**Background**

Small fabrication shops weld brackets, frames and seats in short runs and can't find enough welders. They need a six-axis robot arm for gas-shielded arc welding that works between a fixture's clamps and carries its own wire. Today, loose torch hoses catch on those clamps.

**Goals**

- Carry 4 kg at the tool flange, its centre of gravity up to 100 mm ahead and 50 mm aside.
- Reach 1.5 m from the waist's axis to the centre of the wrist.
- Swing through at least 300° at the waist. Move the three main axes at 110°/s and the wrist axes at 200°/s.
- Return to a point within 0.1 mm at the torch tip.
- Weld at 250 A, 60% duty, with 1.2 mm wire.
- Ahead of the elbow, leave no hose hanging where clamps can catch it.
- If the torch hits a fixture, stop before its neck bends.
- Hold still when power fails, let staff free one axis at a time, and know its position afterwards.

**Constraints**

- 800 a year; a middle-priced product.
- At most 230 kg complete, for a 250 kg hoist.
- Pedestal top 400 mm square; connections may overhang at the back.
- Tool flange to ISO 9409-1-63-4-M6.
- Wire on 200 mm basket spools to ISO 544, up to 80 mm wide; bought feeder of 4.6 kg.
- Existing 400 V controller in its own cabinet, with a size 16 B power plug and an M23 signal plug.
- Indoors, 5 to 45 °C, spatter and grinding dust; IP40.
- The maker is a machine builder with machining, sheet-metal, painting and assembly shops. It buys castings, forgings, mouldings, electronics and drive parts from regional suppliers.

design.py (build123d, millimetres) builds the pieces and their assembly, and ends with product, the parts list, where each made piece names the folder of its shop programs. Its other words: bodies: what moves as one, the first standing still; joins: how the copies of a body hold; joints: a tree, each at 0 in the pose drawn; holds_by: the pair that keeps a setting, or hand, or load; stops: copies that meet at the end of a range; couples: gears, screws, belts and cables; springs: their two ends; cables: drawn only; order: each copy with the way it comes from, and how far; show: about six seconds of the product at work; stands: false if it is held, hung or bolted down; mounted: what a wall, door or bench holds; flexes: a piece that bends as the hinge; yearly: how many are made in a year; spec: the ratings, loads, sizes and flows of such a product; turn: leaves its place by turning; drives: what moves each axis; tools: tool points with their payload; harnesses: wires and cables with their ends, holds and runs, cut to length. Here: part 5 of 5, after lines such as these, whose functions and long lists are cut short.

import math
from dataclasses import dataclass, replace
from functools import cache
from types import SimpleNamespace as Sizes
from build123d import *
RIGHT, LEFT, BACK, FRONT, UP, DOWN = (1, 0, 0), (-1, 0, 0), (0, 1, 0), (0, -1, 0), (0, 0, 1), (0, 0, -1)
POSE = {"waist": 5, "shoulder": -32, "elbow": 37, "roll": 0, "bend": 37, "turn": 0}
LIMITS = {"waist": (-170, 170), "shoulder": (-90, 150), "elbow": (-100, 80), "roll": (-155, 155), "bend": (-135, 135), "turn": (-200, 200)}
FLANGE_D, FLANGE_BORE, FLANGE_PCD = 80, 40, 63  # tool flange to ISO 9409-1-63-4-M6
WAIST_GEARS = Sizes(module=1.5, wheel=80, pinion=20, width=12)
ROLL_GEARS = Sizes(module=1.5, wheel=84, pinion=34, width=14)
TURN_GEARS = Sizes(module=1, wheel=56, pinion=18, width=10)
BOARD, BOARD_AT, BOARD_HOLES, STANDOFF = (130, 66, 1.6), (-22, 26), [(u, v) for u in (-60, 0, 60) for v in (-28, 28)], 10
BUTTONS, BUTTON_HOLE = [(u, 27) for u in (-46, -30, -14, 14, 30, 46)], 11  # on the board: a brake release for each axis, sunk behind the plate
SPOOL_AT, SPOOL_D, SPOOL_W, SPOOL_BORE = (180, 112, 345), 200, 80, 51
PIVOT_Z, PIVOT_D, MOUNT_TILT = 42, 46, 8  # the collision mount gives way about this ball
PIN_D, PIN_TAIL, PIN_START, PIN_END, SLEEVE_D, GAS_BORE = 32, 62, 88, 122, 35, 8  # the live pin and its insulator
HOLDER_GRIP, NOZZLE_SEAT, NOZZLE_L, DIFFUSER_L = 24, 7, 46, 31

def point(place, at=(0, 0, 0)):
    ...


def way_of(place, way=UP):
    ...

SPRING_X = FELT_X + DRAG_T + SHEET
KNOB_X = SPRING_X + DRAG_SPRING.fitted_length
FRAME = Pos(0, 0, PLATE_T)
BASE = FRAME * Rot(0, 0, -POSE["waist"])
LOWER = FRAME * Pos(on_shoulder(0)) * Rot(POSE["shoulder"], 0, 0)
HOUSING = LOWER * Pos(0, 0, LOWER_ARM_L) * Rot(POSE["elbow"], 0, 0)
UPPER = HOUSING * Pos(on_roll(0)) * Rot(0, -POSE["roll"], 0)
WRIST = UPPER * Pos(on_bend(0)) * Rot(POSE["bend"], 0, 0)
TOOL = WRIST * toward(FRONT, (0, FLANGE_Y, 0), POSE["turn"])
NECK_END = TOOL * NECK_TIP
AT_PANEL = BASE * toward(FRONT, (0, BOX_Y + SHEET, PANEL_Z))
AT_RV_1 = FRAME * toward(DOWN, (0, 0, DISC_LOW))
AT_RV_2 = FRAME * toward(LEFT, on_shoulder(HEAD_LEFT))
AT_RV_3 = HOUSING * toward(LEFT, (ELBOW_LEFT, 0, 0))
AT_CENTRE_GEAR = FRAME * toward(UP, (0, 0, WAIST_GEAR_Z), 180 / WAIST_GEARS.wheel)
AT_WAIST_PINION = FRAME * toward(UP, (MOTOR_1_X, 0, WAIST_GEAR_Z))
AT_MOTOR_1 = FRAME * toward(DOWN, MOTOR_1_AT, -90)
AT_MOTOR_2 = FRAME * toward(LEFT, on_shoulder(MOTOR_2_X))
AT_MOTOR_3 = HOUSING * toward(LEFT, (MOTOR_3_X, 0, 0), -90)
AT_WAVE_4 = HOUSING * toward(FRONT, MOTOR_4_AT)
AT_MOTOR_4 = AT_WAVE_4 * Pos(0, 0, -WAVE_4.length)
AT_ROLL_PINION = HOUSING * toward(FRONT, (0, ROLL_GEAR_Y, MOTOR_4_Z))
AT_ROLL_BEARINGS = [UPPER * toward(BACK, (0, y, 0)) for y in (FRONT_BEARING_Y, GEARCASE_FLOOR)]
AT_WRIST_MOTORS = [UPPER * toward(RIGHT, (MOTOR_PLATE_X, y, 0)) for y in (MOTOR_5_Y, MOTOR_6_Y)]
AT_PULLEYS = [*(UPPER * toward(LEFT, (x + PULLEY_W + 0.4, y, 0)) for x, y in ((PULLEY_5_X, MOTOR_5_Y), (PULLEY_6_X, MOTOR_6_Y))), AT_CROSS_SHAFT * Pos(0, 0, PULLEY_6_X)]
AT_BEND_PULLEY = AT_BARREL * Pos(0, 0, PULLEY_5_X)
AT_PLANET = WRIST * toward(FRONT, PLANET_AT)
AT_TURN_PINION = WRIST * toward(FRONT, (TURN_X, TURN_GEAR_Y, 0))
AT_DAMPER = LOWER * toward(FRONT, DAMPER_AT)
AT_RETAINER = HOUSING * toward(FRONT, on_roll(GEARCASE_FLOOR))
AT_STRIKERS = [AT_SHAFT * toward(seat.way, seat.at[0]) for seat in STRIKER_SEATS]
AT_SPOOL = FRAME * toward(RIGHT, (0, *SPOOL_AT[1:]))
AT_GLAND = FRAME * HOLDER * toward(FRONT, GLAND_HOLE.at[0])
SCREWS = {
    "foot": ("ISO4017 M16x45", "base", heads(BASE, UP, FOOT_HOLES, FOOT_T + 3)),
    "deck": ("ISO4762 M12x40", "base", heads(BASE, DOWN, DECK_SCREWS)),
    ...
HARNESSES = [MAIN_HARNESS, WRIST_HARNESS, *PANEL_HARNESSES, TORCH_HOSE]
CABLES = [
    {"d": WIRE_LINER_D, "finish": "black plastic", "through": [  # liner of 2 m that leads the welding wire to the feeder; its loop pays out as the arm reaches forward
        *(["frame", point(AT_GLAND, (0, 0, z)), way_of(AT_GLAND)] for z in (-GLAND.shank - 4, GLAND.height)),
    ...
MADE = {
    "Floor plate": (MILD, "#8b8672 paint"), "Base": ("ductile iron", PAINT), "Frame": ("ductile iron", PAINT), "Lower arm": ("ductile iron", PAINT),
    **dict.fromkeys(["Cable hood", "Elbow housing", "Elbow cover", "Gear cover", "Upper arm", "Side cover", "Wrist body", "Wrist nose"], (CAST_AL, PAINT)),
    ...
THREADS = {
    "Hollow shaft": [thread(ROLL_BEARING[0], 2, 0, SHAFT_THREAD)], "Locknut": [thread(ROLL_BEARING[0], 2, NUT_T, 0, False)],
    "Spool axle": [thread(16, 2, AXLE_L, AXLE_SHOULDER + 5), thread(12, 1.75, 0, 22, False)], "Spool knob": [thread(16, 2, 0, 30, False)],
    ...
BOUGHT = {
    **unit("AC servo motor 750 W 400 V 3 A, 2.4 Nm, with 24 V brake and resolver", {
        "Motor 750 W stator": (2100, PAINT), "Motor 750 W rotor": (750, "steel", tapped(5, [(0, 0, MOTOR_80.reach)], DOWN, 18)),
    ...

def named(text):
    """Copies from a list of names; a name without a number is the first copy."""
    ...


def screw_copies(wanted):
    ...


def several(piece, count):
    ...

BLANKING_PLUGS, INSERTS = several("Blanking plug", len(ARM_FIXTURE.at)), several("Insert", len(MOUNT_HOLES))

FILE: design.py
STANDOFFS, BUTTON_CAPS = several("Standoff", len(BOARD_HOLES)), several("Button cap", len(BUTTONS))
BODIES = {
    "base": "Floor plate, Base",
    "frame": "Frame, Waist reducer case, Waist O-ring, Waist seal, Stop pin, Motor 750 W stator, Motor 750 W brake, Motor 750 W resolver, Cable hood, "
             "Long cable bracket-2, Long cable bracket-3, Short cable bracket, Spool holder, Wire gland, Spool axle, Drag washer, Keyed washer, Drag spring, Spool knob, Shoulder reducer case, "
             "Shoulder O-ring, Shoulder motor stator, Shoulder motor brake, Shoulder motor resolver, Shoulder buffer, Buffer pin, Motor O-ring, Shoulder motor O-ring",
    "centre gear": "Centre gear, Waist reducer input",
    "waist rotor": "Motor 750 W rotor, Waist pinion",
    "spool": "Spool hub, Wire spool, Drive spacer, Spool collar",
    "shoulder rotor": "Shoulder motor rotor, Shoulder input gear",
    "lower arm": "Lower arm, Shoulder reducer carrier, Elbow reducer carrier, Hub O-ring, Hub O-ring-2, Grease plug, Grease plug-2, Damper, Damper spacer, Washer, Hose saddle, Hose saddle-2",
    "elbow housing": "Elbow housing, Elbow cover, Loop guard, Elbow reducer case, Elbow O-ring, Motor 750 W stator-2, Motor 750 W brake-2, Motor 750 W resolver-2, Feeder shelf, Wire feeder, "
                     "Short cable bracket-2, Long cable bracket-4, Roll motor stator, Roll reducer case, Gear cover, Dowel, Dowel-2, Grease plug-3, Roll seal, "
                     "Roll bearing outer ring, Roll bearing outer ring-2, Bearing retainer, Roll O-ring, Motor O-ring-2, Grommet, Grommet-2, Grommet-3, Entry grommet, "
                     "Elbow buffer pin, Elbow buffer pin-2, Elbow buffer, Elbow buffer-2, Wrist stop pin, Wrist buffer",
    "elbow rotor": "Motor 750 W rotor-2, Elbow input gear",
    "roll rotor": "Roll motor rotor, Roll wave generator",
    "roll pinion": "Roll pinion, Roll flexspline",
    "upper arm": "Upper arm, Side cover, Hollow shaft, Roll wheel, Key, Locknut, Roll bearing inner ring, Roll bearing inner ring-2, Guide bush, Guide tube, Short cable bracket-3, "
                 "Roll shim, Mouth ring, Wrist stop pin-2, Wrist stop pin-3, Wrist stop pin-4, Wrist buffer-2, "
                 "Wrist motor, Wrist motor-2, Motor plate, Motor plate-2, Bend belt, Turn belt, Bend flexspline, Bend seal, Bend cap, " + BLANKING_PLUGS,
    "bend rotor": "Wrist motor shaft, Pulley",
    "turn rotor": "Wrist motor shaft-2, Pulley-2",
    "wave generator": "Bend wave generator, Bend pulley, Cross bearing outer ring, Cross bearing outer ring-2",
    "cross shaft": "Cross shaft, Pulley-3, Mitre gear, Cross bearing inner ring, Cross bearing inner ring-2",
    "wrist": "Wrist body, Wrist cap, Wrist nose, Bend circular spline, Turn reducer case, Bearing sleeve, Turn shim, Turn bearing outer ring, Turn seal, Hose liner, Liner O-ring",
    "turn input": "Turn reducer input, Mitre gear-2",
    "turn pinion": "Turn reducer output, Turn pinion",
    "tool": "Tool flange, Ring gear, Turn bearing inner ring, Dowel-3, Torch adapter, Washer-2, Washer-3, Washer-4, Washer-5, Mount base, Hose bush, Boot, Boot clamp, " + INSERTS,
    "torch": "Torch mount, Boot clamp-2, Torch body, Torch insulator, Power pin, Hose nipple, Neck dowel, Neck ferrule, Neck O-ring, Neck sleeve, Neck collar, Torch nut, "
             "Torch neck, Nozzle holder, Gas diffuser, Ceramic bush, Ceramic bush-2, Holder nut, Contact tip, Gas nozzle",
}
PRESSED = [  # dowels, standoffs, seals and most bearing rings are drawn at their nominal size; their tolerance classes give the interference
    "Locator, Floor plate", "Locator-2, Floor plate", *(f"{post}, Connector plate" for post in named(STANDOFFS)), "Cable tube, Waist reducer carrier", "Waist seal, Frame",
    "Stop pin, Frame", "Buffer pin, Frame", "Shoulder buffer, Buffer pin", "Dowel, Elbow housing", "Dowel-2, Elbow housing", "Dowel-3, Tool flange", "Roll seal, Gear cover",
    "Roll bearing outer ring, Gear cover", "Roll bearing outer ring-2, Elbow housing", "Roll bearing inner ring, Hollow shaft",
    "Roll bearing inner ring-2, Hollow shaft", *(f"{plug}, Upper arm" for plug in named(BLANKING_PLUGS)), "Bend seal, Upper arm", "Turn seal, Wrist nose",
    "Cross bearing outer ring, Bend wave generator", "Cross bearing outer ring-2, Bend wave generator", "Cross bearing inner ring, Cross shaft",
    "Cross bearing inner ring-2, Cross shaft", "Turn bearing outer ring, Wrist nose", "Turn bearing inner ring, Tool flange", "Ring gear, Tool flange",
    *(pair for k in (1, 2) for pair in (f"Elbow buffer pin-{k}, Elbow housing", f"Elbow buffer-{k}, Elbow buffer pin-{k}", f"Wrist buffer-{k}, Wrist stop pin-{k}")),
    "Wrist stop pin, Gear cover", "Wrist stop pin-2, Upper arm", "Wrist stop pin-3, Hollow shaft", "Wrist stop pin-4, Hollow shaft",
    "Tube grommet, Cable tube", "Hose liner, Wrist body", *(f"{insert}, Torch adapter" for insert in named(INSERTS)),
    "Hose bush, Torch adapter", "Neck dowel, Power pin",
    "Boot, Mount base", "Boot, Torch mount",  # it is only a little tight; its two band clamps hold it
]
GLUED = ["Guide tube, Guide bush", "Torch insulator, Torch body", "Power pin, Torch insulator", "Neck sleeve, Neck collar", "Waist pad, Base", "Waist pad-2, Base", "Release sign, Connector plate"]
CRIMPED = ["Neck ferrule, Torch neck"]  # at its waist, while nut, collar and sleeve are pushed along the neck
SNAPPED = [*(f"{grommet}, Elbow housing" for grommet in named("Grommet, Grommet-2, Grommet-3, Entry grommet")),
           *(f"{cap}, Connector plate" for cap in named(BUTTON_CAPS)), "Mouth ring, Hollow shaft"]
CLAMPED = ["Boot clamp, Boot", "Boot clamp-2, Boot"]


def hinge(name, on, moves, place, way=UP, **words):
    travel = {"range": [limit - POSE[name] for limit in LIMITS[name]]} if name in LIMITS else {}
    return {"name": name, "type": "hinge", "on": on, "moves": moves, "at": point(place), "axis": way_of(place, way), **travel, **words}


def stop(joint, angle, between):
    return {"joint": joint, "at": angle - POSE[joint], "between": named(between)}


def couple(follows, drive, between, **words):
    return {"follows": follows, "drive": drive, "between": named(between), **words}


def drive(joint, by, rated, peak, speed, **words):
    return {"joint": joint, "by": named(by), "rated": rated, "peak": peak, "speed": speed, "brake": True, **words}


def put(what, place=None, way=UP, travel=150):
    step = {"put": [what] if what.startswith("@") else named(what)}
    return {**step, "from": way_of(place, way), "travel": travel} if place else step


def fasten(name):
    standard, _, places = SCREWS[name]
    return {"put": screw_copies(name), "from": way_of(places[0]), "travel": int(standard.rpartition("x")[2]) + 130}


def stretch(o_ring):
    return {**put(o_ring), "in_place": "opened"}


def group(name, *steps):
    return {"group": name, "steps": list(steps)}


def motor_parts(name, k=1):
    return ", ".join(f"{name} {part}-{k}" for part in ("stator", "rotor", "brake", "resolver"))


ORDER = [
    put("Floor plate"), put("Locator, Locator-2", BASE),
    group("cable tube", put("Cable tube"), stretch("Tube O-ring")),
    group("waist reducer", put("Waist reducer case, Waist reducer carrier, Waist reducer input"), put("Centre gear", FRAME), fasten("centre gear"),
          put("@cable tube", FRAME, DOWN), stretch("Waist O-ring")),
    group("base", put("Base"), put("Waist pad, Waist pad-2", BASE)),
    group("waist", put("Frame"), put("Stop pin", FRAME, DOWN), put("@waist reducer", FRAME, DOWN), fasten("waist case"), put("Waist seal, Tube grommet", FRAME, UP, 400),
          put("@base", FRAME, DOWN), fasten("deck"), put("Long cable bracket", BASE, DOWN), fasten("base bracket"), fasten("earth")),
    put("@waist", BASE), put("Foot washer, Foot washer-2, Foot washer-3, Foot washer-4", BASE), fasten("foot"),
    group("waist motor", put(motor_parts("Motor 750 W")), put("Motor O-ring", AT_MOTOR_1), put("Waist pinion", AT_MOTOR_1), fasten("waist pinion")),
    put("@waist motor", FRAME, UP, 400), fasten("waist motor"), fasten("waist grease"),
    put("Cable hood", FRAME, UP, 400), fasten("hood"), put("Long cable bracket-2, Long cable bracket-3, Short cable bracket", FRAME, UP, 400), fasten("frame brackets"),
    put("Spool holder", FRAME, UP, 400), fasten("spool holder"), put("Wire gland", AT_GLAND), put("Spool axle", AT_SPOOL), fasten("spool axle"),
    group("shoulder reducer", put("Shoulder reducer case, Shoulder reducer carrier, Shoulder input gear"), stretch("Shoulder O-ring"), put("Hub O-ring", AT_RV_2)),
    put("@shoulder reducer", AT_RV_2, UP, 260), fasten("shoulder case"), put("Buffer pin", AT_RV_2, UP, 200), put("Shoulder buffer", AT_RV_2, UP, 200),
    group("shoulder motor", put(motor_parts("Shoulder motor")), put("Shoulder motor O-ring", AT_MOTOR_2)),
    put("@shoulder motor", AT_MOTOR_2, DOWN, 320), fasten("shoulder motor"), fasten("shoulder input"),
    put("Lower arm", LOWER, LEFT, 200), fasten("shoulder hub"), put("Damper", AT_DAMPER), put("Damper spacer", AT_DAMPER), put("Washer", AT_DAMPER), fasten("damper"),

    group("elbow reducer", put("Elbow reducer case, Elbow reducer carrier, Elbow input gear"), stretch("Elbow O-ring"), put("Hub O-ring-2", AT_RV_3)),
    group("roll drive", put("Roll reducer case, Roll flexspline, Roll wave generator"), put("Roll motor stator, Roll motor rotor", AT_MOTOR_4, DOWN), fasten("roll motor"),
          fasten("roll generator"), put("Roll O-ring", AT_WAVE_4, DOWN), put("Roll pinion", AT_WAVE_4), fasten("roll pinion")),
    group("elbow motor", put(motor_parts("Motor 750 W", 2)), put("Motor O-ring-2", AT_MOTOR_3)),
    group("hollow shaft", put("Hollow shaft"), put("Wrist stop pin-3", AT_STRIKERS[0]), put("Wrist stop pin-4", AT_STRIKERS[1])),
    group("roll shaft", put("Gear cover"), put("Roll bearing outer ring, Roll bearing inner ring", UPPER, FRONT), put("Roll seal, Wrist stop pin", UPPER, FRONT),
          put("Wrist buffer", UPPER, FRONT), put("@hollow shaft", UPPER, FRONT), put("Roll shim", UPPER, BACK), put("Key", UPPER, RIGHT), put("Roll wheel", UPPER, BACK)),
    group("elbow", put("Elbow housing"), put("@elbow reducer", AT_RV_3), fasten("elbow case"), put("@elbow motor", AT_MOTOR_3, DOWN), fasten("elbow motor"),
          fasten("elbow input"), put("Elbow buffer pin, Elbow buffer pin-2", HOUSING, LEFT), put("Elbow buffer, Elbow buffer-2", HOUSING, LEFT),
          put("Roll bearing outer ring-2, Roll bearing inner ring-2", AT_RETAINER), put("Bearing retainer", AT_RETAINER), fasten("retainer"),
          put("@roll drive", AT_WAVE_4, UP, 200), fasten("roll reducer"), put("Dowel, Dowel-2", HOUSING, FRONT), put("@roll shaft", HOUSING, FRONT),
          fasten("gear cover"), put("Locknut", UPPER, BACK, 200), fasten("locknut"), put("Mouth ring", UPPER, BACK, 200), fasten("roll plugs"),
          put("Grease plug-3, Grommet, Grommet-2", HOUSING, FRONT), put("Grommet-3", HOUSING), put("Entry grommet", HOUSING, LEFT),
          put("Short cable bracket-2", HOUSING, LEFT), fasten("elbow bracket"), put("Long cable bracket-4, Feeder shelf", HOUSING), fasten("roll bracket"), fasten("shelf")),
    put("@elbow", LOWER, RIGHT, 420), fasten("elbow hub"), put("Grease plug, Grease plug-2", LOWER, LEFT), fasten("shoulder grease"), fasten("elbow grease"),

    group("bend reducer", put("Bend flexspline, Bend circular spline, Bend wave generator"), put("Cross bearing outer ring, Cross bearing inner ring", UPPER, LEFT),
          put("Cross bearing outer ring-2, Cross bearing inner ring-2", UPPER, RIGHT), put("Bend pulley", UPPER, RIGHT), fasten("bend pulley"), put("Cross shaft", UPPER, LEFT),
          put("Mitre gear", UPPER, LEFT), fasten("cross mitre"), put("Pulley-3", UPPER, RIGHT), fasten("cross pulley")),
    group("bend motor", put("Wrist motor, Wrist motor shaft"), put("Motor plate", UPPER, RIGHT), fasten("bend motor"), put("Pulley", UPPER, RIGHT), fasten("bend motor pulley")),
    group("turn motor", put("Wrist motor-2, Wrist motor shaft-2"), put("Motor plate-2", UPPER, RIGHT), fasten("turn motor"), put("Pulley-2", UPPER, RIGHT), fasten("turn motor pulley")),
    group("turn reducer", put("Turn reducer case, Turn reducer input, Turn reducer output"), put("Mitre gear-2", WRIST, BACK), fasten("input mitre"),
          put("Turn pinion", WRIST, FRONT), fasten("turn pinion")),
    group("nose", put("Wrist nose"), put("Turn seal", WRIST, FRONT), put("Turn bearing outer ring, Turn bearing inner ring", WRIST, BACK), put("Turn shim", WRIST, BACK),
          put("Bearing sleeve", WRIST, BACK), put("Tool flange", TOOL), put("Ring gear", WRIST, BACK), fasten("ring gear"), put("Dowel-3", TOOL)),
    group("hose guide", put("Guide bush"), put("Guide tube", UPPER, BACK)),
    group("upper arm", put("Upper arm"), put(BLANKING_PLUGS, UPPER, LEFT), put("@hose guide", UPPER, BACK), fasten("guide bush"),
          put("Wrist stop pin-2", UPPER, LEFT), put("Wrist buffer-2", UPPER, LEFT), put("Bend seal", UPPER, RIGHT), put("@bend reducer", UPPER, RIGHT),
          fasten("bend reducer"), put("Short cable bracket-3", UPPER, RIGHT), fasten("arm bracket"), put("@bend motor", UPPER, RIGHT), put("@turn motor", UPPER, RIGHT),
          {**put("Bend belt"), "in_place": "threaded"}, {**put("Turn belt"), "in_place": "threaded"}, fasten("motor plates")),
    put("@upper arm", UPPER, FRONT, 300), fasten("root"),
    group("hose liner", put("Hose liner"), stretch("Liner O-ring")),
    group("wrist", put("Wrist body"), put("@hose liner", WRIST, FRONT), put("@turn reducer", WRIST, FRONT), fasten("turn reducer"), put("@nose", WRIST, FRONT), fasten("nose"),
          fasten("turn plugs"), fasten("hub plug")),
    put("@wrist", WRIST, LEFT), fasten("wrist body"),
    put("Wrist cap", WRIST, LEFT), fasten("wrist cap"), put("Bend cap", UPPER, RIGHT), fasten("bend cap"),

    group("connector plate", put("Connector plate"), put(STANDOFFS, AT_PANEL, DOWN), put(BUTTON_CAPS, AT_PANEL, DOWN), put("Release sign", AT_PANEL, DOWN),
          put("Power socket, Signal socket", AT_PANEL, DOWN), fasten("power socket"), fasten("signal socket"),
          put("Socket nut, Socket nut-2, Socket nut-3, Socket nut-4", AT_PANEL), put("Measurement board, Battery", AT_PANEL), fasten("board"), fasten("battery")),
    put("@connector plate", AT_PANEL, DOWN), fasten("panel"), put("Hose saddle, Hose saddle-2", LOWER, LEFT), fasten("saddles"),
    put("Loop guard", HOUSING, DOWN), fasten("loop guard"),
    put("Elbow cover", HOUSING, RIGHT), fasten("elbow cover"), put("Side cover", UPPER, RIGHT), fasten("side cover"),

    group("adapter", put("Torch adapter"), put(INSERTS, TOOL, DOWN)),
    put("Wire feeder", HOUSING), fasten("feeder"), put("@adapter", TOOL), put("Washer-2, Washer-3, Washer-4, Washer-5", TOOL), fasten("adapter"),
    put("Mount base, Torch mount", TOOL), fasten("mount"), put("Boot", TOOL), {**put("Boot clamp, Boot clamp-2"), "in_place": "tied"},  # they are closed with pliers
    group("power pin", put("Power pin"), put("Hose nipple", TOOL, DOWN), put("Neck dowel", TOOL)),
    group("torch body", put("Torch body"), put("Torch insulator", TOOL), put("@power pin", TOOL)),
    put("Hose bush", TOOL), put("@torch body", TOOL), fasten("torch body 1"), fasten("torch body 2"),
    group("neck collar", put("Neck sleeve"), put("Neck collar", TOOL)),
    group("neck", put("Torch neck"), *(put(piece, TOOL, DOWN) for piece in ("Torch nut", "@neck collar", "Neck ferrule")), stretch("Neck O-ring"),
          *(put(piece, NECK_END) for piece in ("Gas diffuser", "Ceramic bush", "Nozzle holder", "Ceramic bush-2", "Holder nut", "Contact tip", "Gas nozzle"))),
    put("@neck", TOOL),
    put("Spool hub", AT_SPOOL), put("Drive spacer", AT_SPOOL), fasten("spool drive"),
    *(put(piece, AT_SPOOL) for piece in ("Drag washer", "Keyed washer", "Drag spring", "Spool knob", "Wire spool", "Spool collar")), fasten("spool collar"),
]

product = {
    "name": "Six-axis arc welding robot with hollow wrist, 4 kg, 1.5 m",
    "yearly": 800,
    "pieces": {**{name: {"folder": name.lower().replace(" ", "_"), "material": material, "finish": finish, **({"threads": THREADS[name]} if name in THREADS else {})}
                  for name, (material, finish) in MADE.items()}, **BOUGHT},
    "bodies": {body: named(text) + [copy for name in SCREWS if SCREWS[name][1] == body for copy in screw_copies(name)] for body, text in BODIES.items()},
    "joins": [[*named(pair), how] for how, pairs in (("press", PRESSED), ("glue", GLUED), ("crimp", CRIMPED), ("snap", SNAPPED), ("clamp", CLAMPED)) for pair in pairs],
    "joints": [
        hinge("waist", "base", "frame", AT_RV_1, DOWN),
        hinge("shoulder", "frame", "lower arm", AT_RV_2, DOWN),
        hinge("elbow", "lower arm", "elbow housing", AT_RV_3, DOWN),
        hinge("roll", "elbow housing", "upper arm", AT_ROLL_BEARINGS[0], DOWN),
        hinge("bend", "upper arm", "wrist", WRIST, RIGHT),
        hinge("turn", "wrist", "tool", TOOL),
        hinge("centre gear", "frame", "centre gear", AT_CENTRE_GEAR),
        hinge("waist rotor", "frame", "waist rotor", AT_WAIST_PINION),
        hinge("shoulder rotor", "frame", "shoulder rotor", AT_MOTOR_2, DOWN),
        hinge("elbow rotor", "elbow housing", "elbow rotor", AT_MOTOR_3),
        hinge("roll pinion", "elbow housing", "roll pinion", AT_ROLL_PINION),
        hinge("roll rotor", "elbow housing", "roll rotor", AT_MOTOR_4),
        hinge("wave generator", "upper arm", "wave generator", AT_BEND_PULLEY),
        hinge("bend rotor", "upper arm", "bend rotor", AT_WRIST_MOTORS[0]),
        hinge("turn pinion", "wrist", "turn pinion", AT_TURN_PINION),
        hinge("turn input", "wrist", "turn input", AT_PLANET),
        hinge("cross shaft", "wrist", "cross shaft", AT_PULLEYS[2]),
        hinge("turn rotor", "upper arm", "turn rotor", AT_WRIST_MOTORS[1]),
        hinge("spool", "frame", "spool", AT_SPOOL * Pos(0, 0, SPOOL_AT[0]), holds_by=named("Drag washer, Spool hub")),
        {"name": "breakaway", "type": "ball", "on": "tool", "moves": "torch", "at": point(TOOL, (0, 0, PIVOT_Z)), "axis": way_of(TOOL), "flexes": "Boot-1",
         "range": dict.fromkeys(("tilt", "lean", "turn"), [-MOUNT_TILT, MOUNT_TILT]), "holds_by": named("Mount base, Torch mount")},
    ],
    "stops": [
        stop("waist", -171.5, "Stop pin, Waist pad"), stop("waist", 171.5, "Stop pin, Waist pad-2"),
        stop("shoulder", -93, "Lower arm, Shoulder buffer"), stop("shoulder", 153, "Lower arm, Shoulder buffer"),
        stop("elbow", -103, "Elbow buffer, Lower arm"), stop("elbow", 83, "Elbow buffer-2, Lower arm"),
        stop("roll", -160, "Wrist stop pin-3, Wrist buffer"), stop("roll", 160, "Wrist stop pin-4, Wrist buffer"),
        stop("bend", -140, "Wrist body, Wrist buffer-2"), stop("bend", 140, "Wrist body, Wrist buffer-2"),
    ],
    "springs": [{"copy": "Drag spring-1", "from": ["frame", point(AT_SPOOL, (0, 0, SPRING_X))], "to": ["frame", point(AT_SPOOL, (0, 0, KNOB_X))]}],
    "couples": [
        couple("centre gear", "waist", "Waist reducer input, Waist reducer carrier", ratio=-32.5, unit=True),
        couple("waist rotor", "centre gear", "Waist pinion, Centre gear", ratio=-WAIST_GEARS.wheel / WAIST_GEARS.pinion),
        couple("shoulder rotor", "shoulder", "Shoulder input gear, Shoulder reducer carrier", ratio=141, unit=True),
        couple("elbow rotor", "elbow", "Elbow input gear, Elbow reducer carrier", ratio=126, unit=True),
        couple("roll pinion", "roll", "Roll pinion, Roll wheel", ratio=-ROLL_GEARS.wheel / ROLL_GEARS.pinion),
        couple("roll rotor", "roll pinion", "Roll wave generator, Roll flexspline", ratio=-30, unit=True),
        couple("wave generator", "bend", "Bend wave generator, Bend circular spline", ratio=81, unit=True),
        couple("bend rotor", "wave generator", "Pulley, Bend pulley", belt="Bend belt-1"),
        couple("turn pinion", "turn", "Turn pinion, Ring gear", ratio=-TURN_GEARS.wheel / TURN_GEARS.pinion),
        couple("turn input", "turn pinion", "Turn reducer input, Turn reducer output", ratio=16, unit=True),
        couple("cross shaft", "turn input", "Mitre gear, Mitre gear-2", ratio=-1),
        couple("turn rotor", "cross shaft", "Pulley-2, Pulley-3", belt="Turn belt-1"),  # this motor also turns once for each turn of the bend
    ],
    "drives": [
        drive("waist", "Motor 750 W stator, Motor 750 W rotor", 250, 750, 130),
        drive("shoulder", "Shoulder motor stator, Shoulder motor rotor", 410, 1020, 140),
        drive("elbow", "Motor 750 W stator-2, Motor 750 W rotor-2", 240, 610, 140),
        drive("roll", "Roll motor stator, Roll motor rotor", 21, 39, 320),
        drive("bend", "Wrist motor, Wrist motor shaft", 22, 43, 380),
        drive("turn", "Wrist motor-2, Wrist motor shaft-2", 9, 16, 460, **{"with": "bend"}),
    ],
    "tools": [{"on": "Tool flange-1", "at": point(TOOL), "payload_kg": 4}],
    "order": ORDER,
    "harnesses": HARNESSES,
    "cables": CABLES,
    "show": [
        {"move": {"waist": -30, "shoulder": 52, "elbow": -22, "roll": -25, "bend": -15, "turn": 30}, "seconds": 1.5},
        {"move": {"waist": 0, "shoulder": 42, "elbow": -10, "roll": 0, "bend": -22, "turn": 0}, "seconds": 1.2, "steady": True},
        {"move": {"waist": 30, "shoulder": 52, "elbow": -22, "roll": 25, "bend": -15, "turn": -30}, "seconds": 1.2, "steady": True},
        {"move": {"waist": 55, "shoulder": 30, "elbow": -30, "roll": 80, "bend": 25, "turn": 175}, "seconds": 1.2},
        {"move": dict.fromkeys(POSE, 0), "seconds": 1.3},
    ],
    "stands": False,
    "mounted": ["Floor plate-1"],
    "spec": {"grams": 204000,
             "volts": 400, "ip": 40, "mates": [["Tool flange-1", f"PCD {FLANGE_PCD}"]],
             "flows": [{"of": "argon", "bar": 0.2, "in": point(TOOL, (0, 0, PIN_TAIL + 5)), "out": point(NECK_END, (5.5, 0, NOZZLE_L)), "bore": 1.5}]},
}
